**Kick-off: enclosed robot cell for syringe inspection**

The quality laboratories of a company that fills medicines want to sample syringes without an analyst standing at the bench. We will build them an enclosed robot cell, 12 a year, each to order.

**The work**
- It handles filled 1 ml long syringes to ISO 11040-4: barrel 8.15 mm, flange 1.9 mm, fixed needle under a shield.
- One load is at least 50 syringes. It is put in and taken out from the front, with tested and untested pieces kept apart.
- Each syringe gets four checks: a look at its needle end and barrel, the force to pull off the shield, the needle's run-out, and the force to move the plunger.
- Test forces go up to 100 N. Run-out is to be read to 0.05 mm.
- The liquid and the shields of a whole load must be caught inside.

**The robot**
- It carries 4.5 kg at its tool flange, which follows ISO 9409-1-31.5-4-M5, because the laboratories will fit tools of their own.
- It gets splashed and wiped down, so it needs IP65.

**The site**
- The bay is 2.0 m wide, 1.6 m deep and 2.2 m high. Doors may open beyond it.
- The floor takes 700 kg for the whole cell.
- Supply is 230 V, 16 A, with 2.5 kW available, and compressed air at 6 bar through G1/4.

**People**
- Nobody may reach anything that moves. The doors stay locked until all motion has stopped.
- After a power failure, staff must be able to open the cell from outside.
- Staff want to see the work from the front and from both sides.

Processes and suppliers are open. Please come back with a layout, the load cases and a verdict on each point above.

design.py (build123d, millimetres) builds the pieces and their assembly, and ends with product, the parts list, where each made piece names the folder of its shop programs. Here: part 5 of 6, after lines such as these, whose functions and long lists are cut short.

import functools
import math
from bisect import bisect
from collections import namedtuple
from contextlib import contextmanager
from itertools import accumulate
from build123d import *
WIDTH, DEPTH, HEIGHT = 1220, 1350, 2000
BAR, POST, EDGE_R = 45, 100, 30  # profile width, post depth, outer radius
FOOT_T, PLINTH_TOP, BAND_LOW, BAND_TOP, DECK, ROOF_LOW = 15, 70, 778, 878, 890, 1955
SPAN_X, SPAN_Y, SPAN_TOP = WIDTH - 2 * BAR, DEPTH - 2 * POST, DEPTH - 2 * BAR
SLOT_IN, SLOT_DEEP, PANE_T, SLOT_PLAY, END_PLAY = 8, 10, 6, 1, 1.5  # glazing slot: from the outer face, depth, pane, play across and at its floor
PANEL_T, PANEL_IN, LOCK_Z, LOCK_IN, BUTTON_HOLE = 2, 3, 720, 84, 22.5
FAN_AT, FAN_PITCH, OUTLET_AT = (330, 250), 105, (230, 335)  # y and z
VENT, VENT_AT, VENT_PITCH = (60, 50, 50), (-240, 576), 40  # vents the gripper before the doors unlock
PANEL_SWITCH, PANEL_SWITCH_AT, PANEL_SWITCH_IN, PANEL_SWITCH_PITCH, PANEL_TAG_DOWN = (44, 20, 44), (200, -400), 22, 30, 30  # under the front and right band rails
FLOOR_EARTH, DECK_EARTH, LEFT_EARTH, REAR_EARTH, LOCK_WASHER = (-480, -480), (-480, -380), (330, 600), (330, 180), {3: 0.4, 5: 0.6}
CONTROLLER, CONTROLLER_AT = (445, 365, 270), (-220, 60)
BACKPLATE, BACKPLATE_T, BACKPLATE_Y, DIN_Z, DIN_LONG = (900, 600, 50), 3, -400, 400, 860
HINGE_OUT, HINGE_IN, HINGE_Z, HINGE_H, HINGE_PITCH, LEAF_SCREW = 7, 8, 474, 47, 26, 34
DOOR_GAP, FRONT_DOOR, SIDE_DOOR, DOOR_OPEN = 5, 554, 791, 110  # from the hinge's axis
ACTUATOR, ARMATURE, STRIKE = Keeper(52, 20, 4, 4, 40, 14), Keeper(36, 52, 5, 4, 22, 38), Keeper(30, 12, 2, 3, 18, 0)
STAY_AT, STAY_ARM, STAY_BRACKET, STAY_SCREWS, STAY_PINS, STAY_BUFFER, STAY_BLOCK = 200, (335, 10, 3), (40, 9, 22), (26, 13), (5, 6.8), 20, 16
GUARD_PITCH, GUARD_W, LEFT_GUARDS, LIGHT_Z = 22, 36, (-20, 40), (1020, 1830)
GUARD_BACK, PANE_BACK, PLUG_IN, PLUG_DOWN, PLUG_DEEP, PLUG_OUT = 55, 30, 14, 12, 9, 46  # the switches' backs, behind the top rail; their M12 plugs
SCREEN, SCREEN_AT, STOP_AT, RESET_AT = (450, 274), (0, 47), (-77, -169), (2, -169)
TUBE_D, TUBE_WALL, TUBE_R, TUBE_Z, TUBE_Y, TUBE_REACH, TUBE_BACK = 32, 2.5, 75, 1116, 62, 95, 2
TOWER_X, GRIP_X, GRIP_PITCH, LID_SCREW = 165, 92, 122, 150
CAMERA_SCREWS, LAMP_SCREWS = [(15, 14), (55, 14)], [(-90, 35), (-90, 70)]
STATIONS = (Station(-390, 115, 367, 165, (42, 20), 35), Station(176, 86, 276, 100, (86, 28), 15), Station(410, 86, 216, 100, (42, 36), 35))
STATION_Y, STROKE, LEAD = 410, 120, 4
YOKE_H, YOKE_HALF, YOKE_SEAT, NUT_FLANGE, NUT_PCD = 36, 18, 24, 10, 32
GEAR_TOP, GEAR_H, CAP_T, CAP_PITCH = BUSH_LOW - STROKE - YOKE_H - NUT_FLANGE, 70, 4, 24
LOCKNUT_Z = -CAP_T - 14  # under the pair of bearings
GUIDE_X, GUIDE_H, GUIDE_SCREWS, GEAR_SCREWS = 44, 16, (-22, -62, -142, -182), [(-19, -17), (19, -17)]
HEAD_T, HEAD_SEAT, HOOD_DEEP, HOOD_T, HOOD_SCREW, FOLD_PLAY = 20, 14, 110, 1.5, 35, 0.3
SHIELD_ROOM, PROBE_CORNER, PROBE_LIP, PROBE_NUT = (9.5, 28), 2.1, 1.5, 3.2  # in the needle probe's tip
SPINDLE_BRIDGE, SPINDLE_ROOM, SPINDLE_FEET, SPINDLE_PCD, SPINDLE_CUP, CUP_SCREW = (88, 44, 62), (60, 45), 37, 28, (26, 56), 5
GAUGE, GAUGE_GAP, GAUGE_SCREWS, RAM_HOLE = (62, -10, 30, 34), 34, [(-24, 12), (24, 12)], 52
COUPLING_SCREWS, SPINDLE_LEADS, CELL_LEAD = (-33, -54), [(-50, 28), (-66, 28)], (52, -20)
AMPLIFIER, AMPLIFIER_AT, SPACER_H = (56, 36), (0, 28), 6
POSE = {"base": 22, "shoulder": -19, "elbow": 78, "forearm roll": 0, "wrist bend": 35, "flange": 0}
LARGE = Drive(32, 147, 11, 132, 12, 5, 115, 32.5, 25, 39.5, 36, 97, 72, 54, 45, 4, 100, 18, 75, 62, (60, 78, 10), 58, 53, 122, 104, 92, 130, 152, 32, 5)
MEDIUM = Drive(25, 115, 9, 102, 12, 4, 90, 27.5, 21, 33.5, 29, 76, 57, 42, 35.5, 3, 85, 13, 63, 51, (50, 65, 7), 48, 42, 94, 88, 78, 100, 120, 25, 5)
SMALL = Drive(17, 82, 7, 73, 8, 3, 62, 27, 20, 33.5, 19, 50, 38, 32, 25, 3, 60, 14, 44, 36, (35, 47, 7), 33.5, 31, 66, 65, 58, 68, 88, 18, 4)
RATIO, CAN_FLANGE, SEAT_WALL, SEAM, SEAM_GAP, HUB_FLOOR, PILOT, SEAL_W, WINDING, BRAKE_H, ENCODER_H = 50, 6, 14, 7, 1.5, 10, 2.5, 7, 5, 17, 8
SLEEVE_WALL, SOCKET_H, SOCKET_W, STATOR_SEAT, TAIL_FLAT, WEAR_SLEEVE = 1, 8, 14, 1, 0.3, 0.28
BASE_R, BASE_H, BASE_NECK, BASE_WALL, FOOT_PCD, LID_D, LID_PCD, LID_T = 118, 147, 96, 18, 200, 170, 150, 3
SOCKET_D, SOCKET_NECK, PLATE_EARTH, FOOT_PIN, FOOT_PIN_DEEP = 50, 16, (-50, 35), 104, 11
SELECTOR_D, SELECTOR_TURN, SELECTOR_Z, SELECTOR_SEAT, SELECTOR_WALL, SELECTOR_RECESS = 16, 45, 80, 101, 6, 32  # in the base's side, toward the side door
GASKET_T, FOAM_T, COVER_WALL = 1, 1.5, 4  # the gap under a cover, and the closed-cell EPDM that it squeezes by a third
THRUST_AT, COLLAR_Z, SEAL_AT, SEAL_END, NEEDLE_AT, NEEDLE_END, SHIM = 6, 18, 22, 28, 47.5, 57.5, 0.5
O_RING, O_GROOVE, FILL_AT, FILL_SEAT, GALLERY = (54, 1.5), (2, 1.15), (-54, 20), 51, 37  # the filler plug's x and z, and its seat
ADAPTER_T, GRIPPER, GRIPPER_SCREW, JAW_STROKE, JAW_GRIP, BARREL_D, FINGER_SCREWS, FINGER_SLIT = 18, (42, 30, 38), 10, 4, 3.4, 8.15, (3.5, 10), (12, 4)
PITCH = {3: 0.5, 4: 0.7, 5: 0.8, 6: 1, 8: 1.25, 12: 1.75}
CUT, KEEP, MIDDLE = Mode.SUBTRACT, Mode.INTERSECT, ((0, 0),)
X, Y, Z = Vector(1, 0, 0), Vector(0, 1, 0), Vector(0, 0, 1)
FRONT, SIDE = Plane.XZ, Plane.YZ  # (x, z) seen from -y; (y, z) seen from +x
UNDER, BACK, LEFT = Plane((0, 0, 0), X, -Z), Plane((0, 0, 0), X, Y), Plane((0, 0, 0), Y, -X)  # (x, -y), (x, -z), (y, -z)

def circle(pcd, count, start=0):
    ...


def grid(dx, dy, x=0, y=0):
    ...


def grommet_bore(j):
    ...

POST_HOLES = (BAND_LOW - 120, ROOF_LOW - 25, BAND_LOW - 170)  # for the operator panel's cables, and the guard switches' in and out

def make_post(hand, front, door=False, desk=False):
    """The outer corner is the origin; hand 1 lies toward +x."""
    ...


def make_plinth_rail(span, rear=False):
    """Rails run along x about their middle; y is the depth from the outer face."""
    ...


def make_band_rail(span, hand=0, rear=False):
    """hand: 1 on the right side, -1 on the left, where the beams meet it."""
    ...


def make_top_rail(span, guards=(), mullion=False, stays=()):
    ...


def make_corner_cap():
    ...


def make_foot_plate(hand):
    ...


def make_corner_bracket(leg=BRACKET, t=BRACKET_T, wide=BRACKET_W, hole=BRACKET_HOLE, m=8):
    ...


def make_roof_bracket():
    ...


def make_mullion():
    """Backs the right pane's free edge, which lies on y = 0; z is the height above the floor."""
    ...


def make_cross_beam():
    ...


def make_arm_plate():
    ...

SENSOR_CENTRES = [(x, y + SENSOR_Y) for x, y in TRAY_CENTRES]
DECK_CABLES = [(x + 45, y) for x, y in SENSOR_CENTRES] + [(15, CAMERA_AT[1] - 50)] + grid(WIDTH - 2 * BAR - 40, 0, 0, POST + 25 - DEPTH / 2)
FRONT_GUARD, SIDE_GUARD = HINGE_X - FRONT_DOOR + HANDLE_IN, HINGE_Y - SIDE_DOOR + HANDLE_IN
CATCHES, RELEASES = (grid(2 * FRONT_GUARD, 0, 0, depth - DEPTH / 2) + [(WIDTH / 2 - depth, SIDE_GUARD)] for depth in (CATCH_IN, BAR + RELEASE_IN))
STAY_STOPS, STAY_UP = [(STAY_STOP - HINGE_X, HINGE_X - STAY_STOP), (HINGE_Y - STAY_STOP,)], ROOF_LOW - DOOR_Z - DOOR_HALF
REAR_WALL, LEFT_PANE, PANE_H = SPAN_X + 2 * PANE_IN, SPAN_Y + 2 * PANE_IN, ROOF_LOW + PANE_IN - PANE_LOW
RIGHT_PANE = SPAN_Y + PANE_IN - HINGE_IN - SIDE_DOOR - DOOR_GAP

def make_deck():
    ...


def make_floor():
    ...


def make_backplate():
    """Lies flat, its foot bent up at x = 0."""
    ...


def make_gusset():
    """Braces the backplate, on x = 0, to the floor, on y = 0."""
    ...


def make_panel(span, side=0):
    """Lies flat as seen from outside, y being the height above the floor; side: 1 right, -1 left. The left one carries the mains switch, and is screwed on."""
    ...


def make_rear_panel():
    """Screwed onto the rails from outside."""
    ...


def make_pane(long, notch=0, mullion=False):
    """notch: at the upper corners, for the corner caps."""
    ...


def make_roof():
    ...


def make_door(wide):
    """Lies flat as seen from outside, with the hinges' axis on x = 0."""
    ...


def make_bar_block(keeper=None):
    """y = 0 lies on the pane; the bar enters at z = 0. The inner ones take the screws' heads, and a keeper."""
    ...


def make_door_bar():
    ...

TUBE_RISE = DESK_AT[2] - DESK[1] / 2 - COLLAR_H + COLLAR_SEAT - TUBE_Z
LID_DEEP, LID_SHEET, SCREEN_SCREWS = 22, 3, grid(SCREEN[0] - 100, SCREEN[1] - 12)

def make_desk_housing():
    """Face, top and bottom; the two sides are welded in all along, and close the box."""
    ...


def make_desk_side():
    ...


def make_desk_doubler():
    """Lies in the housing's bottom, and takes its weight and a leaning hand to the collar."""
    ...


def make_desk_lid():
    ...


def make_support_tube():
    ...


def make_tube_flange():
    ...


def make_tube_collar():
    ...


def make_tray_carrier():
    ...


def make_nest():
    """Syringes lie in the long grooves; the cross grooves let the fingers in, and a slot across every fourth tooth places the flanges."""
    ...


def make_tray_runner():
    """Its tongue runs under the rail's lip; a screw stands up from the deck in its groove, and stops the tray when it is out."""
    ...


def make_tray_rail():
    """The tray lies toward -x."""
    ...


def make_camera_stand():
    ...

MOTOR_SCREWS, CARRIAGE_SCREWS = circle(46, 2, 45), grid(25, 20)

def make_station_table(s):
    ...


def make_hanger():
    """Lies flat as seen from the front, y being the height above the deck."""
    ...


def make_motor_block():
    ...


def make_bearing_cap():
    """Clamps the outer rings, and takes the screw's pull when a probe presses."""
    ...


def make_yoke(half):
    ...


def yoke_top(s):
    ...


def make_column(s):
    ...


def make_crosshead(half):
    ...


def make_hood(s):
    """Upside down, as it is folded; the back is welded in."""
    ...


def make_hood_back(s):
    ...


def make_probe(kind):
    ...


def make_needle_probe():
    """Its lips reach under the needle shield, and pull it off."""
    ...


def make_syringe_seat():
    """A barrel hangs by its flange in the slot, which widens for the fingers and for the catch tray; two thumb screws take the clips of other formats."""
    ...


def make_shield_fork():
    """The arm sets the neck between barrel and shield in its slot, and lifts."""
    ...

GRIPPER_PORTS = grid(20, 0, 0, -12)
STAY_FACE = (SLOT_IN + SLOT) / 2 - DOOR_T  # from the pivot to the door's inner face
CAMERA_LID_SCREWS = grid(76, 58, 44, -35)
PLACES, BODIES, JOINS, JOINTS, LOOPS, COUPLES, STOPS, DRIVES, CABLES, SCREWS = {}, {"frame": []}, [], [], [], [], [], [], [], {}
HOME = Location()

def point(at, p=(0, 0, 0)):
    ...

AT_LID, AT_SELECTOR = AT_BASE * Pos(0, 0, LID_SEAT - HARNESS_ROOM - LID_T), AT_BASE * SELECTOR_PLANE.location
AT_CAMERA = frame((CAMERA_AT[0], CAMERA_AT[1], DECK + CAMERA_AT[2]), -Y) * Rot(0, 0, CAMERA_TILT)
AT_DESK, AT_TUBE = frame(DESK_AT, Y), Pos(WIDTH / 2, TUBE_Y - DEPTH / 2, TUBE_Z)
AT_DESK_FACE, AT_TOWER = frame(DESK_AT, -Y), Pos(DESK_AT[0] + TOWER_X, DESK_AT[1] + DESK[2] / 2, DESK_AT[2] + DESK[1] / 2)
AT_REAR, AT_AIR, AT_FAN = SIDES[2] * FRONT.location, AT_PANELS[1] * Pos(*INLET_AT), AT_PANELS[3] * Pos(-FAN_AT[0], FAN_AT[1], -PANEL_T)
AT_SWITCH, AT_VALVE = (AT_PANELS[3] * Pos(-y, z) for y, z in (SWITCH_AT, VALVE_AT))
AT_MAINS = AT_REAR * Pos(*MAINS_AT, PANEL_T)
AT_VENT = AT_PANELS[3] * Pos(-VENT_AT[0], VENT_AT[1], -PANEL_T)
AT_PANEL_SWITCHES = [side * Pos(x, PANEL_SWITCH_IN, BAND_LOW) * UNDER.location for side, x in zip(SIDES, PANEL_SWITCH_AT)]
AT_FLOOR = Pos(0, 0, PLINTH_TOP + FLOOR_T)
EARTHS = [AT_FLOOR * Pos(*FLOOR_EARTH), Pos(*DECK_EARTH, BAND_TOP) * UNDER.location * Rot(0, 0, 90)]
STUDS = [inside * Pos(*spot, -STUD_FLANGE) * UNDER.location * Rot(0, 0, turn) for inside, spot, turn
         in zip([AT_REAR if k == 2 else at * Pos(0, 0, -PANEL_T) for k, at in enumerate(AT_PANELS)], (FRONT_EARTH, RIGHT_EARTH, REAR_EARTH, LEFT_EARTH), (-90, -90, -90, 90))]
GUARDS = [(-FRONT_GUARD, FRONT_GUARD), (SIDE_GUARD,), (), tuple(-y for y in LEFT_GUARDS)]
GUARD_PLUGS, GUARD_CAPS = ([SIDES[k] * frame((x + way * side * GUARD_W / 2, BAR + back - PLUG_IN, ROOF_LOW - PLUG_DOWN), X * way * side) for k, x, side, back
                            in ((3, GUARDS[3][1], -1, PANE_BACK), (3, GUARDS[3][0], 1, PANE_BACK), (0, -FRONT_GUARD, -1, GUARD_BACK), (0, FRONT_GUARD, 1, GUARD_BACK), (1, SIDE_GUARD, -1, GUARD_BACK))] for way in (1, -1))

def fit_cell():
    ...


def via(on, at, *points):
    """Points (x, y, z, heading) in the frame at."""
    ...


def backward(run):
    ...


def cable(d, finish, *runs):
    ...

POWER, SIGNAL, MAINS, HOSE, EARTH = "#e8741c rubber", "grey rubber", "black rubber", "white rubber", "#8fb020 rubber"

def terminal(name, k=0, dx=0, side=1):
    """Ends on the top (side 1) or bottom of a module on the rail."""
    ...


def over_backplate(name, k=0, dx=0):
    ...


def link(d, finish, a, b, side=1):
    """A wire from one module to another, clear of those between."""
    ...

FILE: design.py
def wire_cell():
    run = lambda *points: via("frame", HOME, *points)
    plug = lambda x: via("frame", AT_FLOOR * Pos(*CONTROLLER_AT), (x, -CONTROLLER[1] / 2 - 20, 190, Y))
    # Mains, and the stop circuit
    cable(9, MAINS, via("frame", AT_MAINS, (0, 0, -36, -Z)), run((-520, 450, 460, (-0.2, -1, 0.3)), (-470, -330, 690, -Y)), via("frame", AT_SWITCH, (-25, -15, -50, X)))
    cable(9, MAINS, via("frame", AT_SWITCH, (0, 0, -67, -Z)), run((-400, -440, 700, X)), terminal("Terminal block", 0, -20))
    floor, deck, front, right, rear, left = (via("frame", at, (20, 0, LOCK_WASHER[5] + 2.5, X)) for at in EARTHS + STUDS)
    cable(4, EARTH, floor, terminal("Terminal block", 0, -20, -1))
    cable(4, EARTH, deck, run((-470, -470, 800, -Z)), terminal("Terminal block", 0, 0))
    cable(4, EARTH, left, run((-560, -400, 420, (0.3, -1, -0.6)), (-470, -470, 330, X)), terminal("Terminal block", 0, 10, -1))
    cable(4, EARTH, front, run((-500, -610, 480, -X), (-540, -560, 300, -Z), (-440, -520, 200, X)), terminal("Terminal block", 0, -12, -1))  # both with slack to set the panel aside
    cable(4, EARTH, right, run((520, -520, 360, -X), (440, -560, 160, (-0.5, 0, -1)), (200, -560, 100, -X), (-250, -520, 140, -X)), terminal("Terminal block", 0, 16, -1))
    cable(4, EARTH, rear, run((-440, 500, 420, (-0.6, -1, 0)), (-510, -380, 300, -Y), (-450, -480, 300, X)), terminal("Terminal block", 0, 22, -1))
    link(6, MAINS, ("Terminal block", 0, -5), ("Circuit breaker", 0, 0), -1)
    link(6, MAINS, ("Circuit breaker", 0, -10), ("Contactor", 0, 10))
    link(6, MAINS, ("Circuit breaker", 0, 10), ("Power supply", 0, -15))
    link(6, MAINS, ("Contactor", 0, -10), ("Contactor", 1, 0), -1)
    for k in range(2):
        link(3, SIGNAL, ("Safety relay", 0, 8 * k - 4), ("Contactor", k, -15))
    link(4, SIGNAL, ("Power supply", 0, 10), ("Circuit protector", 0, -10))
    for name, dx in (("Safety relay", -12), ("PLC", 0), ("Network switch", 12)):
        link(4, SIGNAL, ("Circuit protector", 0, dx), (name, 0, 0), -1)
    link(4, SIGNAL, ("Safety relay", 0, 6), ("Spindle driver", 0, 0), -1)
    link(4, SIGNAL, ("PLC", 0, 30), ("Spindle driver", 0, -6))
    link(5, SIGNAL, ("PLC", 0, 50), ("Network switch", 0, 10))
    link(4, SIGNAL, ("PLC", 0, -55), ("Safety relay", 0, -8))  # standstill, which frees the doors
    link(6, MAINS, ("Contactor", 1, 15), ("Drive breaker", 0, 0), -1)
    link(3, SIGNAL, ("Circuit protector", 0, -15), ("Contactor", 0, -20))  # the brake release's supply, through both contactors' mirror contacts
    link(3, SIGNAL, ("Contactor", 0, 20), ("Contactor", 1, -6))
    cable(3, SIGNAL, backward(over_backplate("Contactor", 1, 18)), run((-200, -260, 480, -Z)), via("frame", AT_FLOOR * Pos(*CONTROLLER_AT), (-12, -CONTROLLER[1] / 2 - 20, 190, Y)))
    cable(9, MAINS, backward(over_backplate("Contactor", 1, 8)), run((-300, -260, 480, -Z)), plug(-140))
    cable(6, SIGNAL, backward(over_backplate("Network switch", 0, -10)), run((-100, -260, 480, -Z)), plug(40))
    cable(5, SIGNAL, backward(over_backplate("Circuit protector", 0, 0)), run((-180, -260, 480, -Z)), plug(-20))
    cable(6, SIGNAL, backward(over_backplate("Safety relay", 0, 0)), run((-250, -260, 480, -Z)), plug(-80))
    cable(20, MAINS, via("frame", AT_LID, (0, 0, -34, -Z)), run((-50, -250, 420, -Z)), plug(140))
    cable(4, SIGNAL, via("frame", AT_FAN, (55, 60, -19, Y)), run((-540, 0, 640, -Y)), over_backplate("Circuit protector", 0, 12))
    # Air
    cable(6, "#3c8fd8 rubber", via("frame", AT_AIR, (0, 45, -32, Y)), run((300, 120, 640, -X), (-380, -280, 560, (-1, -0.5, 0))), via("frame", AT_VALVE, (-22.5, -10, -45, X)))
    cable(6, "#3c8fd8 rubber", via("frame", AT_VALVE, (-22.5, 14, -45, -X)), via("frame", AT_VENT, (VENT[0] / 2, 0, PANEL_T - 45, -X)))
    cable(6, "#3c8fd8 rubber", via("frame", AT_VENT, (-VENT[0] / 2, 0, PANEL_T - 45, -X)), run((-200, -120, 600, X)), via("frame", AT_LID, (-17, 0, -34, Z)))
    cable(4, SIGNAL, via("frame", AT_VENT, (0, 15, -VENT[2], -Z)), over_backplate("Safety relay", 0, -10))  # its coil, and the contact that reports it vented
    # Stations
    for k, s in enumerate(STATIONS):
        at, slide = Pos(s.x, STATION_Y, DECK), f"slide {k + 1}"
        head, top = at * Pos(0, 0, s.hood_z + 2), HEAD_T + SPACER_H + 7
        link(5, MAINS, ("Drive breaker", 0, 5 * k - 5), ("Servo drive", k, -6))
        link(3, SIGNAL, ("Circuit protector", 0, 3 * k + 3), ("Servo drive", k, 12), -1)  # logic and brake
        link(3, SIGNAL, ("Safety relay", 0, 3 * k - 9), ("Servo drive", k, -12), -1)  # safe torque off, two channels
        link(4, SIGNAL, ("Network switch", 0, 0), ("Servo drive", k, -16))
        cable(7, POWER, via("frame", at, (0, -20, GEAR_TOP - GEAR_H - 100, -Y)), run((s.x, 100, 680, -Y)), over_backplate("Servo drive", k, 10))
        cable(3, SIGNAL, via(slide, head, (s.cell[0] / 2 - 1, -4, -10, (1, -0.3, -0.2)), (*CELL_LEAD, 0, Z), (*CELL_LEAD, HEAD_T + 2, Z), (0, -12, top + 22, -X), (-22, 28, top + 2, -Z)))
        cable(4, SIGNAL, via(slide, head, (22, 28, top + 2, Z), ((22 + s.half) / 2, 14, top + 36, (1, -0.4, 0)), (s.half, 0, HEAD_T, -Z)), via(slide, at, (s.half, 0, yoke_top(s) - YOKE_H - 4, -Z)),
              via("frame", at, (s.half, -70, -330, -Y), (s.half, -170, -200, (0, -1, 0.4)), (s.half, -600, -180, -Y)), over_backplate("PLC", 0, 12 * k))
    at, (motor, gauge) = Pos(STATIONS[0].x, STATION_Y, DECK), SPINDLE_LEADS
    cable(4, SIGNAL, via("frame", at, (-8, 16, 50, (-0.5, 1, 0)), (-32, 33, 47, (-1, 0, -0.3)), (*motor, 26, -Z), (*motor, -190, -Z), (-60, -120, -260, -Y)), over_backplate("Spindle driver", 0, 6))
    cable(4, SIGNAL, via("frame", at, (-GAUGE[0] / 2, 24, 100, -X), (*gauge, 60, -Z), (*gauge, -190, -Z), (-76, -120, -260, -Y)), over_backplate("PLC", 0, 36))
    # Deck
    under = lambda x, y: run((x, y, DECK + 2, -Z), (x, y, BAND_TOP - 90, -Z))
    for (x, y), hole, dx in zip(SENSOR_CENTRES, DECK_CABLES, (-40, -30)):
        cable(3, SIGNAL, run((x + 22, y, DECK + 20, X)), under(*hole), over_backplate("PLC", 0, dx))
    hole = DECK_CABLES[2]
    cable(5, MAINS, via("frame", AT_CAMERA, (0, 10, 50, -X)), under(hole[0] + 2.5, hole[1]), terminal("Network switch", 0, 10))
    cable(3, MAINS, via("frame", AT_CAMERA, (0, 10, 60, -X)), under(hole[0] - 2, hole[1] - 3), terminal("Circuit protector", 0, 15))
    cable(3, MAINS, via("frame", AT_CAMERA, (-91, 22, 50, -Y)), under(hole[0] - 3, hole[1] + 1.5), terminal("PLC", 0, -20))
    for x, y in DECK_CABLES[3:]:
        cable(4, SIGNAL, run((x + math.copysign(28, x), y, LIGHT_Z[0] - 40, -Z)), under(x, y), run((x * 0.6, -450, 690, X * -math.copysign(1, x))), terminal("Circuit protector", 0, x / 80))
    # Each switch and magnet has its own cable to the guard terminals, which put them in series; those of the roof's switches and the operator panel run down the right front post
    for dx, (x, y) in zip((8, 14, 20), CATCHES):
        cable(5, SIGNAL, under(x, y), (terminal if y < BACKPLATE_Y else over_backplate)("Guard terminals", 0, dx))
    link(5, SIGNAL, ("Guard terminals", 0, 0), ("Safety relay", 0, 9), -1)
    for dx, at, way in zip((-12, 12), AT_PANEL_SWITCHES, ([(160, -600, 480, -Z), (0, -520, 240, -X)], [(500, -560, 420, (-1, 0, -1)), (200, -560, 230, -X)])):
        cable(5, SIGNAL, via("frame", at, (0, 0, PANEL_SWITCH[2], Z)), run(*way), terminal("Guard terminals", 0, dx, -1))
    post, face, z = Pos(WIDTH / 2, TUBE_Y - DEPTH / 2, 0), BAR + PANE_BACK - PLUG_IN, ROOF_LOW + 8
    down = lambda u, v, name, dx, hole=POST_HOLES[0]: via("frame", post, (u - 22, v, hole - u + 15, -Z), (u - 37, v, hole - u, -X), (-BAR - 5, v, hole - u, -X)) + run((420, -540, 650, -X)) + terminal(name, 0, dx)
    left, right, front = face - WIDTH / 2, WIDTH / 2 - face, BAR + GUARD_BACK + 4 - DEPTH / 2
    across = lambda k, start: [(start, front, z + 5 - 5.5 * k, X), (right - 130, front, z + 5 - 5.5 * k, X)]
    along = lambda k, start: [(left + 22 - 6 * k, start, z, -Y), (left + 22 - 6 * k, front + 60, z, -Y), *across(k, left + 80)]
    ways = ([(left + 20, LEFT_GUARDS[1] + 95, z - 10, (1, 0, 0.4)), (left + 40, LEFT_GUARDS[1] + 40, z, -Y), *along(0, LEFT_GUARDS[0] - 160)], along(1, LEFT_GUARDS[0] - 160),
            [(-FRONT_GUARD - 92, front + 2, z - 16, Y), (-FRONT_GUARD - 62, front + 26, z - 10, X), *across(2, 0)], across(3, FRONT_GUARD + 160), [(right - 40, front + 90, z - 20, (-0.3, -1, -0.2))])
    for k, (at, way, (u, v)) in enumerate(zip(GUARD_PLUGS, ways, circle(10, 5))):
        cable(5, SIGNAL, via("frame", at, (0, 0, PLUG_OUT, Z)), run(*way), via("frame", post, (-BAR - 3, v, POST_HOLES[1] + u, X), (u - 37, v, POST_HOLES[1] + u, X), (u - 22, v, POST_HOLES[1] + u - 15, -Z), (u - 22, v + 8, TUBE_Z, -Z)),
              down(u, v, "Guard terminals", 6 * k - 22, POST_HOLES[2]))
    sources = ((AT_DESK_FACE * Pos(*STOP_AT), (-15, 0, -35, -X), "Safety relay", 0, 4), (AT_DESK_FACE * Pos(*RESET_AT), (0, 0, -47, -Z), "Safety relay", 4, 4.5),
               (AT_TOWER, (0, 0, -14, -Z), "PLC", 40, 4), (AT_DESK_FACE * Pos(*SCREEN_AT), (-150, 12.5 - SCREEN[1] / 2, -40, -Y), "Network switch", -4, 5),
               (AT_DESK_FACE * Pos(*SCREEN_AT), (-120, 12.5 - SCREEN[1] / 2, -40, -Y), "Circuit protector", 5, 5))
    for (at, start, name, dx, d), (u, v) in zip(sources, circle(10, 5)):
        behind = via("frame", AT_DESK_FACE, (TOWER_X - 20, 150, -72, -Y), (-100, -125, -72, -X)) if at is AT_TOWER else via("frame", AT_DESK_FACE, (-70, -140, -70, -X)) if d == 4.5 else []
        pipe = via("frame", AT_TUBE, (TUBE_REACH + u, v, TUBE_RISE + 32, -Z), (TUBE_REACH + u, v, TUBE_R, -Z), (TUBE_REACH - TUBE_R, v, -u, -X), (u - 7, v, -u, -X), (u - 22, v, -u - 15, -Z))
        cable(d, SIGNAL, via("frame", at, start), behind, pipe, down(u, v, name, dx))


# One sample: from the red tray to the camera, the shield's pull-off test, the fork that strips the shield, the needle's run-out gauge and the plunger test, and on to the blue tray
def arm(*angles):
    return dict(zip(POSE, angles))


OVER_RED, AT_RED = arm(-173, 58.3, 16.9, 0, 10.7, -61), arm(-173, 75.1, 13.7, 0, -2.8, -61)
OVER_BLUE, AT_BLUE = arm(-56.7, 58.3, 16.9, 0, 10.7, 55.3), arm(-56.7, 75.1, 13.7, 0, -2.8, 55.3)
OVER_CAMERA, NEEDLE_AT_LENS, BARREL_AT_LENS = arm(-126.8, 59.6, 10.6, 19.7, 21.9, 153.5), arm(-122.2, 75.3, 9.8, 25.5, 6.9, 149.8), arm(-121.2, 81, -3.1, 22.8, 13.2, 154.8)
BEFORE_PULL, AT_PULL = arm(33.2, 93.7, 16.7, -35.3, -116.3, 186.1), arm(35.88, 94.86, 10.86, -33.05, -112.1, 188.26)  # needle up
BEFORE_FORK, AT_FORK, OVER_FORK = arm(3.2, 108.1, -37.5, -73.3, -105.9, 47.5), arm(6.87, 113.44, -48.98, -73.09, -101.24, 52.96), arm(6.5, 106.6, -41.3, -73, -101.8, 52.1)
BEFORE_SPINDLE, OVER_SPINDLE, AT_SPINDLE = arm(126.2, 80.9, 2.2, 64, -106.1, -33.5), arm(116.5, 89, -16, 59.4, -95.5, -39.8), arm(116.53, 96.41, -20.56, 58.07, -97, -36.99)
CLEAR_OF_TEST, BEFORE_TEST, AT_TEST = arm(-1.9, 89.4, 0.5, -72.6, -114.7, 29.5), arm(11.1, 108.8, -31.1, -64.6, -103, 38.2), arm(13.59, 112.26, -38.87, -64.24, -99.54, 41.7)
DRAWN_IN, TURNING, PASSING = arm(0, 60, 25, -60, -50, 30), arm(8.2, 79.4, 21.4, -61.3, -115, 107.6), arm(90, 40, 58, 20, -60, 0)
GRIP, RELEASE = ({"jaw 1": gap, "jaw 2": gap} for gap in (JAW_GRIP, 0))
LOADING = {"slide 1": 65, "slide 2": 32, "slide 3": 50}  # ram and plunger probe stand clear of the plunger rod, and the needle probe's lips level with the syringe's neck
SHOW = [{"move": move, "seconds": seconds} for move, seconds in (
    ({**arm(-140, 20, 10, 0, 10, -50), **{slide: up / 2 for slide, up in LOADING.items()}}, 0.5), ({**OVER_RED, **LOADING}, 0.4), (AT_RED, 0.15), (GRIP, 0.1), (OVER_RED, 0.15),
    (OVER_CAMERA, 0.25), (NEEDLE_AT_LENS, 0.15), (BARREL_AT_LENS, 0.15), (OVER_CAMERA, 0.15),
    (DRAWN_IN, 0.4), (TURNING, 0.15), (BEFORE_PULL, 0.15), (AT_PULL, 0.1), ({"slide 2": 40}, 0.15), (LOADING, 0.15), (BEFORE_PULL, 0.1),
    (TURNING, 0.15), (BEFORE_FORK, 0.15), (AT_FORK, 0.1), (OVER_FORK, 0.15), (CLEAR_OF_TEST, 0.15),
    (PASSING, 0.3), (BEFORE_SPINDLE, 0.2), (OVER_SPINDLE, 0.15), (AT_SPINDLE, 0.15), (RELEASE, 0.1),
    ({"slide 1": 6, "needle spindle": 180}, 0.65), ({**LOADING, "needle spindle": 360}, 0.65), (GRIP, 0.1), (OVER_SPINDLE, 0.15), (BEFORE_SPINDLE, 0.15),
    (PASSING, 0.2), (CLEAR_OF_TEST, 0.3), (BEFORE_TEST, 0.15), (AT_TEST, 0.1), (RELEASE, 0.1), ({"slide 3": -20}, 0.75), (LOADING, 0.75), (GRIP, 0.1), (BEFORE_TEST, 0.1),
    (DRAWN_IN, 0.2), (OVER_BLUE, 0.25), (AT_BLUE, 0.15), (RELEASE, 0.1))]


# ---------------------------------------------------------------- pieces
PROFILE, ALU, ALU_SHEET, CAST, POM, FOAM = "aluminium 6063-T6", "aluminium 6061-T6", "aluminium 5052-H32", "aluminium A356", "acetal (POM)", "foam"
STEEL, SHEET, ZINC_SHEET, INOX, C45 = "mild steel S235", "steel DC01", "galvanised steel DX51D", "stainless steel 304", "steel C45"
WHITE, BRUSHED, SILVER, GREY = "white paint", "stainless steel", "anodised aluminium", "#6d6e70 anodised aluminium"
BLACK, RED, BLUE = "#1c1c1e anodised aluminium", "#e0445e anodised aluminium", "#2f8fd0 anodised aluminium"
BEARINGS = {"6003": (17, 35, 10), "6803": (17, 26, 5), "6804": (20, 32, 7), "6901": (12, 24, 6)}
ANGULAR = {"708": (8, 22, 7), "3001": (12, 28, 12)}
STAY, STAY_END = "concealed door stay, arm 335, with a slide pin for a 7 mm slot, 1 kN", "end stop for a 7 mm slot, with a bonded rubber buffer 20 long, 1 kN"
WRIST_MOTOR = "servo motor 150 W, 0.24 N m, peak 0.7 N m, 12000 rpm, with 0.3 N m brake and safety-rated multiturn absolute encoder"


def made(folder, material, finish):
    return {"folder": folder, "material": material, "finish": finish}


def bought(name, material, finish, grams, threads=None):
    return {"bought": name, "material": material, "finish": finish, "grams": grams, **({"threads": threads} if threads else {})}


def female(d, spots, top, deep, on=Plane.XY, pitch=None):
    return [{"male": False, "d": d, "pitch": pitch or PITCH.get(d, 1.5), "from": point(on.location, (x, y, top)), "to": point(on.location, (x, y, top - deep))} for x, y in spots]


def male(d, long, top=0, pitch=None):
    return [{"male": True, "d": d, "pitch": pitch or PITCH.get(d, 1.5), "from": [0, 0, top], "to": [0, 0, top - long]}]


def neck(d, wall, long):
    return female(d, MIDDLE, -wall, long)


def plug_sockets(back):
    return [socket for side, on in ((1, SIDE), (-1, LEFT)) for socket in female(12, [(back - PLUG_IN, -side * PLUG_DOWN)], GUARD_W / 2, PLUG_DEEP, on, 1)]

def cartridge_parts(j, rated, motor, brake, grams, lubricant, rpm):
    """The bought parts of a joint cartridge: N m of reducer, motor and brake; grams of the reducer's housing and of the stator; rpm of the reducer's input and of the bearing."""
    n, (d, big, w), (gear, iron) = j.size, j.ring, grams
    reducer = f"strain wave reducer size {n}, {RATIO} to 1, {rated} N m, hollow shaft {j.bore}, piloted output on crossed rollers, sealed, in {lubricant}, input to {rpm[0]} rpm"
    motor = f"frameless servo motor kit {j.stator} x {j.stack}, {motor} N m, 230 V winding, rotor bore {j.rotor}"
    brake, encoder = f"spring-applied hollow-shaft brake {brake} N m, 24 V, bore {j.tail} with a flat", f"safety-rated multiturn absolute ring encoder, 20 bit, bore {j.tail}, with keyed hybrid socket"
    ring = f"thin section bearing {d} x {big} x {w}, radial, shielded, to {rpm[1]} rpm"
    return {f"Reducer housing {n}": bought(reducer, "alloy steel", "grey steel", gear),
            f"Reducer output {n}": bought(reducer, "bearing steel", "bright steel", round(0.294 * gear), female(j.m, circle(j.opcd, j.n), j.outz, 2 * j.m + 2)),
            f"Reducer input {n}": bought(reducer, "alloy steel", "bright steel", round(0.135 * gear), female(j.im, circle(j.ipcd, 6), j.low, j.low - j.depth - 1, UNDER)),
            f"Stator {n}": bought(motor, "laminated silicon steel", "copper", iron), f"Rotor {n}": bought(motor, "steel ring with neodymium magnets", "nickel", round(0.28 * iron)),
            f"Brake body {n}": bought(brake, "steel", "zinc steel", round(1.1 * iron)), f"Brake disc {n}": bought(brake, "steel", "blackened steel", round(0.17 * iron)),
            f"Encoder head {n}": bought(encoder, "PBT", "green plastic", j.brake // 2), f"Encoder ring {n}": bought(encoder, "steel", "blackened steel", j.tail // 2),
            f"Lip seal {n}": bought(f"shaft seal, machined to size, {j.hub + 2 * WEAR_SLEEVE:.1f} x {j.seal} x {SEAL_W}", "rubber NBR", "black rubber", j.hub // 3),
            f"Wear sleeve {n}": bought(f"hardened and ground wear sleeve for a {j.hub} shaft, 10 wide", "stainless steel", "ground steel", round(0.074 * j.hub, 1)),
            f"Tube grommet {n}": bought(f"rubber sleeve grommet for a {j.tube - 2 * SLEEVE_WALL} mm hole, bore {grommet_bore(j):g}, 6 long", "rubber EPDM", "black rubber", j.tube / 20),
            f"Lead sleeve {n}": bought(f"silicone sleeve grommet {j.way} x {j.way - 1.2:g}, {w + 2} long", "silicone", "white rubber", 0.1),
            f"Bearing {d}x{big} inner ring": bought(ring, "bearing steel", "bright steel", (big ** 2 - d ** 2) * w // 660), f"Bearing {d}x{big} outer ring": bought(ring, "bearing steel", "bright steel", (big ** 2 - d ** 2) * w // 370)}


PIECES = {
    "Left front post": made("left_front_post", PROFILE, SILVER),
    "Right front post": made("right_front_post", PROFILE, SILVER),
    "Right rear post": made("right_rear_post", PROFILE, SILVER),
    "Left rear post": made("left_rear_post", PROFILE, SILVER),
    "Front plinth rail": made("front_plinth_rail", PROFILE, GREY),
    "Rear plinth rail": made("rear_plinth_rail", PROFILE, GREY),
    "Rear band rail": made("rear_band_rail", PROFILE, GREY),
    "Side plinth rail": made("side_plinth_rail", PROFILE, GREY),
    "Front band rail": made("front_band_rail", PROFILE, GREY),
    "Right band rail": made("right_band_rail", PROFILE, GREY),
    "Left band rail": made("left_band_rail", PROFILE, GREY),
    "Front top rail": made("front_top_rail", PROFILE, GREY),
    "Right top rail": made("right_top_rail", PROFILE, GREY),
    "Rear top rail": made("rear_top_rail", PROFILE, GREY),
    "Left top rail": made("left_top_rail", PROFILE, GREY),
    "Corner cap": made("corner_cap", "PA12", "black plastic"),
    "Left foot plate": made("left_foot_plate", ALU, GREY),
    "Right foot plate": made("right_foot_plate", ALU, GREY),
    "Corner bracket": made("corner_bracket", PROFILE, "aluminium"),
    "Roof bracket": made("roof_bracket", PROFILE, "aluminium"),
    "Mullion": made("mullion", PROFILE, SILVER),
    "Cross beam": made("cross_beam", STEEL, "grey paint"),
    "Arm plate": made("arm_plate", ALU, "aluminium"),
    "Deck": made("deck", ALU, WHITE),
    "Floor sheet": made("floor_sheet", STEEL, "zinc steel"),
    "Backplate": made("backplate", ZINC_SHEET, "zinc steel"),
    "Backplate gusset": made("backplate_gusset", ZINC_SHEET, "zinc steel"),
    "Front panel": made("front_panel", SHEET, WHITE),
    "Right panel": made("right_panel", SHEET, WHITE),
    "Left panel": made("left_panel", SHEET, WHITE),
    "Rear panel": made("rear_panel", SHEET, WHITE),
    "Roof": made("roof", ALU_SHEET, WHITE),
    "Rear wall": made("rear_wall", "PC", "#d9d8e6 plastic"),
    "Left pane": made("left_pane", "PC", "clear"),
    "Right pane": made("right_pane", "PC", "clear"),
    "Front door": made("front_door", "PC", "clear"),
    "Side door": made("side_door", "PC", "clear"),
    "Bar block": made("bar_block", ALU, BLACK),
    "Lock block": made("lock_block", ALU, BLACK),
    "Catch block": made("catch_block", ALU, BLACK),
    "Door bar": made("door_bar", INOX, BRUSHED),
    "Operator housing": made("operator_housing", INOX, BRUSHED),
    "Operator housing side": made("operator_housing_side", INOX, BRUSHED),
    "Operator doubler": made("operator_doubler", ALU, "aluminium"),
    "Operator housing lid": made("operator_housing_lid", INOX, BRUSHED),
    "Support tube": made("support_tube", INOX, BRUSHED),
    "Tube flange": made("tube_flange", INOX, BRUSHED),
    "Tube collar": made("tube_collar", INOX, BRUSHED),
    "Red tray carrier": made("tray_carrier", ALU, RED),
    "Red tray rail": made("tray_rail", ALU, RED),
    "Blue tray carrier": made("tray_carrier", ALU, BLUE),
    "Blue tray rail": made("tray_rail", ALU, BLUE),
    "Nest": made("nest", POM, "white plastic"),
    "Tray runner": made("tray_runner", POM, "black plastic"),
    "Camera stand": made("camera_stand", ALU, SILVER),
    "Station table wide": made("station_table_wide", ALU, SILVER),
    "Yoke wide": made("yoke_wide", ALU, SILVER),
    "Crosshead wide": made("crosshead_wide", ALU, SILVER),
    "Hood back wide": made("hood_back_wide", INOX, BRUSHED),
    "Hood wide": made("hood_wide", INOX, BRUSHED),
    "Station table narrow": made("station_table_narrow", ALU, SILVER),
    "Yoke narrow": made("yoke_narrow", ALU, SILVER),
    "Crosshead narrow": made("crosshead_narrow", ALU, SILVER),
    "Hood back narrow": made("hood_back_narrow", INOX, BRUSHED),
    "Hood narrow": made("hood_narrow", INOX, BRUSHED),
    "Hanger": made("hanger", ALU, SILVER),
    "Motor block": made("motor_block", ALU, SILVER),
    "Bearing cap": made("bearing_cap", STEEL, "zinc steel"),
    "Column 1": made("column_1", INOX, "polished steel"),
    "Column 2": made("column_2", INOX, "polished steel"),
    "Column 3": made("column_3", INOX, "polished steel"),
    "Ram": made("ram", INOX, BRUSHED),
    "Needle probe": made("needle_probe", INOX, BRUSHED),
    "Plunger probe": made("plunger_probe", INOX, BRUSHED),
    "Syringe seat": made("syringe_seat", ALU, SILVER),
    "Shield fork": made("shield_fork", INOX, BRUSHED),
    "Catch tray": made("catch_tray", POM, "white plastic"),
    "Flange holder": made("flange_holder", ALU, SILVER),
    "Flange fork": made("flange_fork", INOX, BRUSHED),
    "Gauge bridge": made("gauge_bridge", INOX, BRUSHED),
    "Gauge back": made("gauge_back", INOX, BRUSHED),
    "Apron": made("apron", INOX, BRUSHED),
    "Spindle bridge": made("spindle_bridge", ALU, BLACK),
    "Spindle cup": made("spindle_cup", INOX, BRUSHED),
    "Amplifier board": made("amplifier_board", "FR4", "green"),
    "Brake board": made("brake_board", "FR4", "green"),
    "Arm base": made("arm_base", CAST, WHITE),
    "Shoulder": made("shoulder", CAST, WHITE),
    "Upper arm": made("upper_arm", CAST, WHITE),
    "Upper arm cover": made("upper_arm_cover", CAST, WHITE),
    "Elbow": made("elbow", CAST, WHITE),
    "Forearm": made("forearm", CAST, WHITE),
    "Wrist housing": made("wrist_housing", CAST, WHITE),
    "Connector plate": made("connector_plate", ALU_SHEET, "aluminium"),
    "Harness sleeve": made("harness_sleeve", PROFILE, "aluminium"),
    "Shoulder cover": made("shoulder_cover", "PA12", WHITE),
    "Elbow cover": made("elbow_cover", "PA12", WHITE),
    "Shoulder gasket": made("shoulder_gasket", FOAM, "light grey rubber"),
    "Upper arm gasket": made("upper_arm_gasket", FOAM, "light grey rubber"),
    "Elbow gasket": made("elbow_gasket", FOAM, "light grey rubber"),
    "Wrist cover": made("wrist_cover", ALU, "#aeb9cc anodised aluminium"),
    "Bend shaft": made("bend_shaft", C45, "bright steel"),
    "Cross shaft": made("cross_shaft", C45, "bright steel"),
    "Knuckle": made("knuckle", ALU, BLACK),
    "Tool flange": made("tool_flange", INOX, "bright steel"),
    "Bearing spacer": made("bearing_spacer", C45, "bright steel"),
    "Tool adapter": made("tool_adapter", ALU, SILVER),
    "Gripper finger": made("gripper_finger", ALU, "#8a3a4c anodised aluminium"),
    "Motor housing 32": made("motor_housing_32", ALU, "aluminium"),
    "Rotor shaft 32": made("rotor_shaft_32", C45, "bright steel"),
    "Cable tube 32": made("cable_tube_32", INOX, "bright steel"),
    "Motor housing 25": made("motor_housing_25", ALU, "aluminium"),
    "Rotor shaft 25": made("rotor_shaft_25", C45, "bright steel"),
    "Cable tube 25": made("cable_tube_25", INOX, "bright steel"),
    "Motor housing 17": made("motor_housing_17", ALU, "aluminium"),
    "Rotor shaft 17": made("rotor_shaft_17", C45, "bright steel"),
    "Cable tube 17": made("cable_tube_17", INOX, "bright steel"),
    "Tube steady": made("tube_steady", POM, "black plastic"),
    "Dowel 3x14": {"bought": "ISO2338 3x14"},
    "Dowel 3x20": {"bought": "ISO2338 3x20"},
    "Dowel 4x14": {"bought": "ISO2338 4x14"},
    "Dowel 4x40": {"bought": "ISO2338 4x40"},
    "Dowel 5x14": {"bought": "ISO2338 5x14"},
    "Dowel 6x20": {"bought": "ISO2338 6x20"},
    "Dowel 8x24": {"bought": "ISO2338 8x24"},
    "Washer M5": {"bought": "ISO7089 M5"},
    "Nut M5": {"bought": "ISO4032 M5"},
    "Wrist motor": bought(WRIST_MOTOR, "steel", "black paint", 600),
    "Wrist motor shaft": bought(WRIST_MOTOR, "steel", "bright steel", 10),
    "Bend pinion": bought("hypoid reducer gear set, 50 to 1, offset 14, case hardened, ground and lapped as a pair", "alloy steel", "bright steel", 43, male(12, 4.5, THRUST_AT, 1)),
    "Bend ring gear": bought("hypoid reducer gear set, 50 to 1, offset 14, case hardened, ground and lapped as a pair", "alloy steel", "bright steel", 80),
    "Cross pinion": bought("hypoid reducer gear set, 30 to 1, offset 14, case hardened, ground and lapped as a pair", "alloy steel", "bright steel", 43, male(12, 4.5, THRUST_AT, 1)),
    "Cross ring gear": bought("hypoid reducer gear set, 30 to 1, offset 14, case hardened, ground and lapped as a pair", "alloy steel", "bright steel", 80),
    "Cross mitre gear": bought("mitre gear, module 1.5, 16 teeth, case hardened, ground and lapped as a pair, bore 12 with a flat", "alloy steel", "bright steel", 18),
    "Flange mitre gear": bought("mitre gear, module 1.5, 16 teeth, case hardened, ground and lapped as a pair, bore 12 with a pin hole", "alloy steel", "bright steel", 28),
    "Needle bearing": bought("drawn cup needle bearing HK 1010, 10 x 14 x 10", "bearing steel", "bright steel", 4.1),
    "Pinion locknut": bought("self-locking shaft nut M12 x 1, 4 thick", "steel", "blackened steel", 4, female(12, MIDDLE, 0, 4, pitch=1)),
    "Pinion shim": bought("peelable shim ring 23 x 28 x 0.5", "stainless steel", "bright steel", 0.8),
    "Cover shim": bought("peelable shim ring 20 x 24 x 0.5", "stainless steel", "bright steel", 0.5),
    "Mitre shim": bought("peelable shim ring 17 x 20 x 0.5", "stainless steel", "bright steel", 0.3),
    "Pinion seal": bought("shaft seal 10 x 22 x 6", "rubber FKM", "black rubber", 2),
    "Cheek seal": bought("shaft seal 16 x 24 x 3", "rubber NBR", "black rubber", 0.8),
    "Flange seal": bought("shaft seal 22 x 32 x 5", "rubber NBR", "black rubber", 2),
    "Cover O-ring": {"bought": f"ORING {O_RING[0]}x{O_RING[1]}"},
    "Filler plug": bought("screw plug M8 with sealing ring", "stainless steel", "grey steel", 5, male(8, 8)),
    "Gallery plug": bought("expander sealing plug 6 x 8", "steel", "zinc steel", 1.6),
    "Cable tie": bought("cable tie 3.6 wide", "PA6", "grey plastic", 0.3),
    "Motor tie": bought("cable tie 3.6 wide, 200 long", "PA6", "grey plastic", 0.8),
    "P-clip": bought("lined P-clip 11, for M3", "stainless steel", "black rubber", 3),
    "Gripper body": bought("pneumatic parallel gripper, double-acting air cylinder of bore 12 with a 10 N closing spring, stroke 4 a jaw, 6 bar, with jaw position sensors", "aluminium", "light grey paint", 120, female(5, GRIPPER_PORTS, GRIPPER[1] / 2, 6, BACK)),
    "Gripper jaw": bought("pneumatic parallel gripper, double-acting air cylinder of bore 12 with a 10 N closing spring, stroke 4 a jaw, 6 bar, with jaw position sensors", "steel", "bright steel", 12, female(3, [(s, 0) for s in FINGER_SCREWS], 12, 7, BACK)),
    "Air elbow": bought("push-in elbow M5 for 4 mm tube", "brass", "nickel", 6, male(5, 4)),
    "Port elbow": bought("swivel elbow M5, push-in for 4 mm tube, with a barb for 3 mm hose through its stem", "brass", "nickel", 7, male(5, 8)),
    "Cable gland": bought("cable gland M5 with rubber grommet, for 2 mm cable", "PA6", "light grey plastic", 1, male(5, 10)),
    "Deck grommet": bought("rubber sleeve grommet for a 16 mm hole, bore 12, 12 long", "rubber EPDM", "light grey rubber", 1.6),
    "Post grommet": bought("rubber sleeve grommet for a 25 mm hole, bore 21, 9 long", "rubber EPDM", "black rubber", 2.2),
    "Lead grommet": bought("rubber sleeve grommet for an 8 mm hole, bore 5, 20 long", "rubber EPDM", "black rubber", 1),
    "Gripper valve": bought("solenoid valve 5/2, 24 V 1 W", "aluminium", "grey plastic", 45),
    "Board spacer": bought("hexagon spacer M3 x 6, male and female", "brass", "nickel", 1.5, male(3, 6) + female(3, MIDDLE, SPACER_H, 5.5)),
    "Arm connector": bought("keyed hybrid panel socket M50, 61 poles and air, 400 V 16 A", "zinc", "nickel", 280, male(SOCKET_D, SOCKET_NECK)),
    "Arm connector nut": bought("keyed hybrid panel socket M50, 61 poles and air, 400 V 16 A", "brass", "nickel", 28, neck(SOCKET_D, LID_T, 5)),
    "Harness clamp": bought("strain relief for an M50 socket, with a lined saddle for 28 mm", "zinc", "nickel", 75, female(SOCKET_D, MIDDLE, SOCKET_NECK - LID_T, 8)),
    "Brake release button": bought("sealed push button 16 mm, 24 V 1 A", "PA6", "black plastic", 14, male(16, 8)),
    "Brake release nut": bought("sealed push button 16 mm, 24 V 1 A", "PA6", "black plastic", 1, neck(16, COVER_WALL, 3)),
    "Brake selector": bought("sealed key switch 16 mm, off and six ways, break before make, 24 V 1 A", "zinc", "chrome", 18, male(SELECTOR_D, 15)),
    "Brake selector switch": bought("sealed key switch 16 mm, off and six ways, break before make, 24 V 1 A", "PA6", "grey plastic", 9, neck(SELECTOR_D, SELECTOR_WALL, 9)),
    "Guide rail": bought("profile rail and carriage miniature 15, standard, 200 long, 4.61 kN", "bearing steel", "ground steel", 212),
    "Guide carriage": bought("profile rail and carriage miniature 15, standard, 200 long, 4.61 kN", "bearing steel", "ground steel", 59, female(3, CARRIAGE_SCREWS, GUIDE_H, 5)),
    "Ball screw": bought("ball screw and nut 12 x 4, thread 170 long, 8.8 kN", "bearing steel", "bright steel", 160, male(8, 8, LOCKNUT_Z, 1)),
    "Screw locknut": bought("self-locking shaft nut M8 x 1, 6 thick", "steel", "blackened steel", 4, female(8, MIDDLE, 0, 6, pitch=1)),
    "Ball nut": bought("ball screw and nut 12 x 4, thread 170 long, 8.8 kN", "bearing steel", "grey steel", 137),
    "Coupling": bought("bellows coupling 6 to 8 for set screws, 2 N m", "aluminium", "aluminium", 18, female(4, [(0, z) for z in COUPLING_SCREWS], 9.5, 5.5, FRONT)),
    "Slide motor": bought("servo motor 100 W, 0.32 N m, 40 mm flange, with 0.35 N m brake and multiturn absolute encoder", "aluminium", "black paint", 680),
    "Slide motor shaft": bought("servo motor 100 W, 0.32 N m, 40 mm flange, with 0.35 N m brake and multiturn absolute encoder", "steel", "bright steel", 25),
    "Column bush": bought("flanged composite bush 25 x 28 x 21.5", "bronze", "bronze", 22),
    "Load cell 1": bought("load cell 500 N, 42 x 20, 350 ohm, with overload stop", "stainless steel", "stainless steel", 170, female(6, MIDDLE, 0, 9) + male(6, 8, -STATIONS[0].cell[1])),
    "Load cell 2": bought("load cell 200 N, 86 x 28, 350 ohm, with overload stop", "stainless steel", "stainless steel", 420, female(6, MIDDLE, 0, 9) + male(6, 12, -STATIONS[1].cell[1])),
    "Load cell 3": bought("load cell 200 N, 42 x 36, 350 ohm, with overload stop", "stainless steel", "stainless steel", 260, female(6, MIDDLE, 0, 9) + male(6, 8, -STATIONS[2].cell[1])),
    "Spindle motor": bought("planetary gear motor 24 V 5 W, 60 rpm, 0.3 N m, with encoder", "steel", "black paint", 190, female(3, grid(SPINDLE_PCD, 0), 0, 6)),
    "Spindle motor shaft": bought("planetary gear motor 24 V 5 W, 60 rpm, 0.3 N m, with encoder", "steel", "bright steel", 12),
    "Chuck sleeve": bought("ribbed gripping sleeve 8 x 12 x 16 with a floor, 70 Shore A", "silicone", "white rubber", 1.2),
    "Needle gauge": bought("laser fork micrometer, gap 34, field 10, 0.01 mm, 24 V 2 W, 0 to 10 V", "aluminium", "black paint", 120),
    "Fork spacer": bought("spacer ring 3.2 x 6 x 2.5", "stainless steel", "stainless steel", 0.4),
    "Probe locknut": bought("thin nut ISO 4035 M6", "stainless steel", "stainless steel", 1.5, female(6, MIDDLE, PROBE_NUT, PROBE_NUT)),
    "Thumb screw": bought("thumb screw M5 x 10", "PA6", "red plastic", 9, male(5, 10)),
    "Hinge leaf": bought("door hinge for glazing, opens 180 degrees", "zinc", "black paint", 95),
    "Hinge wing": bought("door hinge for glazing, opens 180 degrees", "zinc", "black paint", 100, female(5, grid(0, HINGE_PITCH, -LEAF_SCREW, 0), -1, 6, FRONT)),
    "Stay bracket": bought(STAY, "stainless steel", "stainless steel", 54, female(5, grid(STAY_SCREWS[0], 0, 0, -STAY_SCREWS[1]), STAY_FACE, STAY_BRACKET[1], FRONT)),
    "Stay arm": bought(STAY, "stainless steel", "stainless steel", 88),
    "Stay stop": bought(STAY_END, "stainless steel", "stainless steel", 7, female(4, MIDDLE, 0, STAY_PINS[1])),
    "Stay buffer": bought(STAY_END, "rubber NBR", "black rubber", 1.5),
    "Pane clamp": bought("glazing clamp 30 x 47", "zinc", "nickel", 60),
    "Guard switch": bought("coded guard switch with guard locking, 1000 N, locked by spring and freed by 24 V 6 W, two channels, with auxiliary release by a key from above", "PBT", "#e8642c plastic", 190, plug_sockets(GUARD_BACK)),
    "Guard actuator": bought("coded actuator with locking bolt, 52 x 20", "steel", "blackened steel", 34),
    "Pane switch": bought("coded safety sensor, 24 V 1 W, two channels, range 8", "PBT", "#ececf0 plastic", 130, plug_sockets(PANE_BACK)),
    "Panel switch": bought("coded safety sensor, 24 V 1 W, two channels, range 8, with 3 m of cable", "PBT", "#ececf0 plastic", 60),
    "Switch plug": bought("M12 plug, 8 poles, keyed, moulded on its cable", "brass", "brass", 18, male(12, 8, pitch=1)),
    "Socket cap": bought("sealing cap for an M12 socket", "PA6", "black plastic", 1.5, male(12, 8, pitch=1)),
    "Roof plug": bought("rubber blanking plug for a 14 mm hole", "rubber EPDM", "white rubber", 1.2),
    "Pane tag": bought("self-adhesive coded tag 25 x 25", "PBT", "#e8642c plastic", 3),
    "Door catch": bought("coded guard switch with electromagnetic locking, 500 N monitored at 24 V 5 W, 30 N latching without power, two channels, with 3 m of cable", "steel", "black plastic", 340),
    "Door armature": bought("coded armature plate 36 x 52 for an electromagnetic guard lock", "steel", "blackened steel", 70),
    "Strike plate": bought("strike plate 30 x 12", "steel", "zinc steel", 5),
    "Bow handle": bought("bow handle, holes 122", "aluminium", "aluminium", 105),
    "Tray sensor": bought("inductive tray sensor with end stop and 40 N holding magnet, 24 V", "PBT", "#e0903c plastic", 45),
    "Light bar": bought("LED light bar 24 V 12 W", "aluminium", "white plastic", 700),
    "Camera": bought("measuring camera with telecentric lens, 24 V 6 W", "aluminium", "grey steel", 900, female(5, CAMERA_SCREWS, 12, 12) + female(3, CAMERA_LID_SCREWS, 75, 7, BACK)),
    "Camera lid": bought("measuring camera with telecentric lens, 24 V 6 W", "aluminium", "black paint", 90),
    "Backlight": bought("LED backlight 24 V 8 W", "aluminium", "grey steel", 450, female(5, LAMP_SCREWS, 12, 12)),
    "Panel PC": bought("panel PC 18 inch, 24 V 45 W", "aluminium", "black plastic", 5200, female(4, SCREEN_SCREWS, 5, 5)),
    "Touch screen": bought("panel PC 18 inch, 24 V 45 W", "glass", "#d3e9ee paint", 420),
    "Stop button collar": bought("yellow collar 60 mm for a stop button", "PA6", "yellow plastic", 12),
    "Stop button": bought("emergency stop button for a 22.5 hole, red mushroom head, two NC contacts 24 V 2 A", "PA6", "red plastic", 28, male(22, 14)),
    "Stop button contacts": bought("emergency stop button for a 22.5 hole, red mushroom head, two NC contacts 24 V 2 A", "PA6", "grey plastic", 32, neck(22, 2, 12)),
    "Reset button bezel": bought("lit push button 22 mm, 24 V, 1 NO", "steel", "chrome", 20, male(22, 14)),
    "Reset button": bought("lit push button 22 mm, 24 V, 1 NO", "PC", "#2f9be0 plastic", 2),
    "Reset button contacts": bought("lit push button 22 mm, 24 V, 1 NO", "PA6", "grey plastic", 28, neck(22, 2, 12)),
    "Tower stem": bought("signal tower, three LED lamps, 24 V 3 W", "aluminium", "aluminium", 60, male(22, 14)),
    "Tower green lamp": bought("signal tower, three LED lamps, 24 V 3 W", "PC", "#0e8a5f plastic", 25),
    "Tower amber lamp": bought("signal tower, three LED lamps, 24 V 3 W", "PC", "#f04a10 plastic", 25),
    "Tower red lamp": bought("signal tower, three LED lamps, 24 V 3 W", "PC", "#9c1414 plastic", 25),
    "Tower cap": bought("signal tower, three LED lamps, 24 V 3 W", "aluminium", "aluminium", 15),
    "Tower nut": bought("signal tower, three LED lamps, 24 V 3 W", "PA6", "black plastic", 5, neck(22, 2, 8)),
    "Panel lock": bought("quarter-turn panel lock", "zinc", "chrome", 45, male(22, 13)),
    "Panel lock tongue": bought("quarter-turn panel lock", "steel", "zinc steel", 40, neck(22, 2, 11)),
    "Panel ejector": bought("spring plunger M6 x 15, stroke 3, 12 N", "stainless steel", "stainless steel", 2.5, male(6, 15)),
    "Earth stud": bought("earthing weld stud M5 x 12, flange 13", "steel", "copper", 4, male(5, 12, 12)),
    "Main switch knob": bought("lockable main switch 230 V 25 A, 2-pole", "PA6", "black plastic", 45, male(22, 14)),
    "Main switch": bought("lockable main switch 230 V 25 A, 2-pole", "PA6", "grey plastic", 140, neck(22, 2, 12)),
    "Dump valve knob": bought("lockable air dump valve G1/4, 6 bar", "PA6", "black plastic", 45, male(22, 14)),
    "Dump valve": bought("lockable air dump valve G1/4, 6 bar", "aluminium", "aluminium", 260, neck(22, 2, 12)),
    "Vent valve": bought("monitored 3/2 vent valve G1/8, 24 V 2 W, vents without power, 6 bar, with silencer", "aluminium", "aluminium", 280, female(4, grid(VENT_PITCH, 0), 0, 10)),
    "Air inlet": bought("filter regulator with bulkhead inlet G1/4, 6 bar", "brass", "nickel", 70, male(22, 14)),
    "Air service unit": bought("filter regulator with bulkhead inlet G1/4, 6 bar", "aluminium", "aluminium", 520, neck(22, 2, 12)),
    "Mains inlet": bought("locking mains inlet 230 V 16 A, with earth", "PA6", "blue plastic", 22, male(22, 14)),
    "Mains inlet terminals": bought("locking mains inlet 230 V 16 A, with earth", "PA6", "grey plastic", 26, neck(22, 2, 12)),
    "Earth tag M5": bought("crimp ring terminal for M5, 2.5 mm2", "copper", "tin", 2.5),
    "Earth tag M3": bought("crimp ring terminal for M3, bent up, 1.5 mm2", "copper", "tin", 0.8),
    "Toothed washer M5": bought("toothed lock washer DIN 6798 A, M5", "spring steel", "zinc steel", 0.3),
    "Toothed washer M3": bought("toothed lock washer DIN 6798 A, M3", "spring steel", "zinc steel", 0.05),
    "Filter fan": bought("filter fan 24 V 5 W, 120 mm", "PBT", "black plastic", 260, female(4, grid(FAN_PITCH, FAN_PITCH), 0, 10)),
    "Arm controller": bought("six-axis robot controller with drives and a safety board that monitors position and speed, 230 V 2 kVA", "steel", "dark grey paint", 38000),
    "DIN rail": bought("DIN rail 35 x 7.5, 860 long", "steel", "zinc steel", 285),
    "Terminal block": bought("clip-on terminal block with earth bar, 400 V 24 A", "PC", "grey plastic", 180),
    "Circuit breaker": bought("clip-on circuit breaker with residual current trip, 230 V 16 A, 30 mA type F, 2-pole", "PC", "grey plastic", 240),
    "Drive breaker": bought("clip-on circuit breaker 230 V 6 A, live and neutral", "PC", "grey plastic", 120),
    "Contactor": bought("clip-on contactor 230 V 18 A, coil 24 V, with mirror contacts", "PC", "grey plastic", 420),
    "Safety relay": bought("clip-on safety relay 24 V, two channels, manual reset, with delayed outputs and lock release", "PC", "grey plastic", 200),
    "Guard terminals": bought("clip-on junction module for ten safety switches in series, with lock outputs, 24 V 2 A", "PC", "grey plastic", 130),
    "Power supply": bought("clip-on power supply 230 V to 24 V 15 A", "PC", "grey plastic", 1000),
    "Circuit protector": bought("clip-on electronic fuse 24 V, eight channels of 1 to 4 A", "PC", "grey plastic", 170),
    "Spindle driver": bought("clip-on DC motor driver 24 V 2 A, with encoder input", "PC", "grey plastic", 120),
    "PLC": bought("clip-on PLC 24 V with safe and analogue inputs", "PC", "grey plastic", 520),
    "Network switch": bought("clip-on network switch 24 V, 8 ports", "PC", "grey plastic", 260),
    "Servo drive": bought("clip-on servo drive 230 V 100 W, with brake output and safe torque off", "PC", "grey plastic", 850),
    **cartridge_parts(LARGE, 99, 2.9, 4, (3060, 570), "grease", (4800, 8000)),  # the high-torque series; at 70 % the motor gives its whole rating
    **cartridge_parts(MEDIUM, 39, 1.4, 2, (1428, 300), "grease", (5600, 9500)),
    **cartridge_parts(SMALL, 16, 0.6, 0.5, (700, 170), "oil", (10000, 13000)),  # its rotor reaches 8300 rpm
    **{f"Bearing {size} {ring} ring": {"bought": "BEARING " + size} for size in BEARINGS for ring in ("inner", "outer")},
    **{f"Bearing 708 {ring} ring": bought("angular contact ball bearing 708, 8 x 22 x 7, one of a preloaded pair", "bearing steel", "bright steel", grams) for ring, grams in (("inner", 4), ("outer", 8))},
    **{f"Bearing 3001 {ring} ring": bought("double row angular contact ball bearing 3001, 12 x 28 x 12", "bearing steel", "bright steel", grams) for ring, grams in (("inner", 10), ("outer", 22))},
}


def copies(name, piece):
    return [at * piece for at in PLACES[name]]


if __name__ == "__main__":
    fit_cell()
    assembly = Compound(children=[
        *copies("Left front post", make_post(1, True)),  # Left front post
        *copies("Right front post", make_post(-1, True, desk=True)),  # Right front post
        *copies("Right rear post", make_post(1, False, door=True)),  # Right rear post
        *copies("Left rear post", make_post(-1, False, door=True)),  # Left rear post
        *copies("Front plinth rail", make_plinth_rail(SPAN_X)),  # Front plinth rail
        *copies("Rear plinth rail", make_plinth_rail(SPAN_X, rear=True)),  # Rear plinth rail
        *copies("Rear band rail", make_band_rail(SPAN_X, rear=True)),  # Rear band rail
        *copies("Side plinth rail", make_plinth_rail(SPAN_Y)),  # Side plinth rail
        *copies("Front band rail", make_band_rail(SPAN_X)),  # Front band rail
        *copies("Right band rail", make_band_rail(SPAN_Y, 1)),  # Right band rail
        *copies("Left band rail", make_band_rail(SPAN_Y, -1)),  # Left band rail
        *copies("Front top rail", make_top_rail(SPAN_X, GUARDS[0], stays=STAY_STOPS[0])),  # Front top rail
        *copies("Right top rail", make_top_rail(SPAN_TOP, GUARDS[1], True, STAY_STOPS[1])),  # Right top rail
        *copies("Rear top rail", make_top_rail(SPAN_X, GUARDS[2])),  # Rear top rail
        *copies("Left top rail", make_top_rail(SPAN_TOP, GUARDS[3])),  # Left top rail
        *copies("Corner cap", make_corner_cap()),  # Corner cap
        *copies("Left foot plate", make_foot_plate(1)),  # Left foot plate
        *copies("Right foot plate", make_foot_plate(-1)),  # Right foot plate
        *copies("Corner bracket", make_corner_bracket()),  # Corner bracket
        *copies("Roof bracket", make_roof_bracket()),  # Roof bracket
        *copies("Mullion", make_mullion()),  # Mullion
        *copies("Cross beam", make_cross_beam()),  # Cross beam
        *copies("Arm plate", make_arm_plate()),  # Arm plate
        *copies("Deck", make_deck()),  # Deck
        *copies("Floor sheet", make_floor()),  # Floor sheet
        *copies("Backplate", make_backplate()),  # Backplate
        *copies("Backplate gusset", make_gusset()),  # Backplate gusset
        *copies("Front panel", make_panel(SPAN_X)),  # Front panel
        *copies("Right panel", make_panel(SPAN_Y, 1)),  # Right panel
        *copies("Left panel", make_panel(SPAN_Y, -1)),  # Left panel
        *copies("Rear panel", make_rear_panel()),  # Rear panel
        *copies("Roof", make_roof()),  # Roof
        *copies("Rear wall", make_pane(REAR_WALL, SLOT_DEEP + 2)),  # Rear wall
        *copies("Left pane", make_pane(LEFT_PANE)),  # Left pane
        *copies("Right pane", make_pane(RIGHT_PANE, mullion=True)),  # Right pane
        *copies("Front door", make_door(FRONT_DOOR)),  # Front door
        *copies("Side door", make_door(SIDE_DOOR)),  # Side door
        *copies("Bar block", make_bar_block()),  # Bar block
        *copies("Lock block", make_bar_block(ACTUATOR)),  # Lock block
        *copies("Catch block", make_bar_block(ARMATURE)),  # Catch block
        *copies("Door bar", make_door_bar()),  # Door bar
        *copies("Operator housing", make_desk_housing()),  # Operator housing
        *copies("Operator housing side", make_desk_side()),  # Operator housing side
        *copies("Operator doubler", make_desk_doubler()),  # Operator doubler
        *copies("Operator housing lid", make_desk_lid()),  # Operator housing lid
        *copies("Support tube", make_support_tube()),  # Support tube
        *copies("Tube flange", make_tube_flange()),  # Tube flange
        *copies("Tube collar", make_tube_collar()),  # Tube collar
        *copies("Red tray carrier", make_tray_carrier()),  # Red tray carrier
        *copies("Red tray rail", make_tray_rail()),  # Red tray rail
        *copies("Blue tray carrier", make_tray_carrier()),  # Blue tray carrier
        *copies("Blue tray rail", make_tray_rail()),  # Blue tray rail
        *copies("Nest", make_nest()),  # Nest
        *copies("Tray runner", make_tray_runner()),  # Tray runner
        *copies("Camera stand", make_camera_stand()),  # Camera stand
        *copies("Station table wide", make_station_table(STATIONS[0])),  # Station table wide
        *copies("Yoke wide", make_yoke(STATIONS[0].half)),  # Yoke wide
        *copies("Crosshead wide", make_crosshead(STATIONS[0].half)),  # Crosshead wide
        *copies("Hood back wide", make_hood_back(STATIONS[0])),  # Hood back wide
        *copies("Hood wide", make_hood(STATIONS[0])),  # Hood wide
        *copies("Station table narrow", make_station_table(STATIONS[1])),  # Station table narrow
        *copies("Yoke narrow", make_yoke(STATIONS[1].half)),  # Yoke narrow
        *copies("Crosshead narrow", make_crosshead(STATIONS[1].half)),  # Crosshead narrow
        *copies("Hood back narrow", make_hood_back(STATIONS[1])),  # Hood back narrow
        *copies("Hood narrow", make_hood(STATIONS[1])),  # Hood narrow
        *copies("Hanger", make_hanger()),  # Hanger
        *copies("Motor block", make_motor_block()),  # Motor block
        *copies("Bearing cap", make_bearing_cap()),  # Bearing cap
        *copies("Column 1", make_column(STATIONS[0])),  # Column 1
        *copies("Column 2", make_column(STATIONS[1])),  # Column 2
        *copies("Column 3", make_column(STATIONS[2])),  # Column 3
        *copies("Ram", make_probe("ram")),  # Ram
        *copies("Needle probe", make_needle_probe()),  # Needle probe
        *copies("Plunger probe", make_probe("plunger")),  # Plunger probe
        *copies("Syringe seat", make_syringe_seat()),  # Syringe seat
        *copies("Shield fork", make_shield_fork()),  # Shield fork
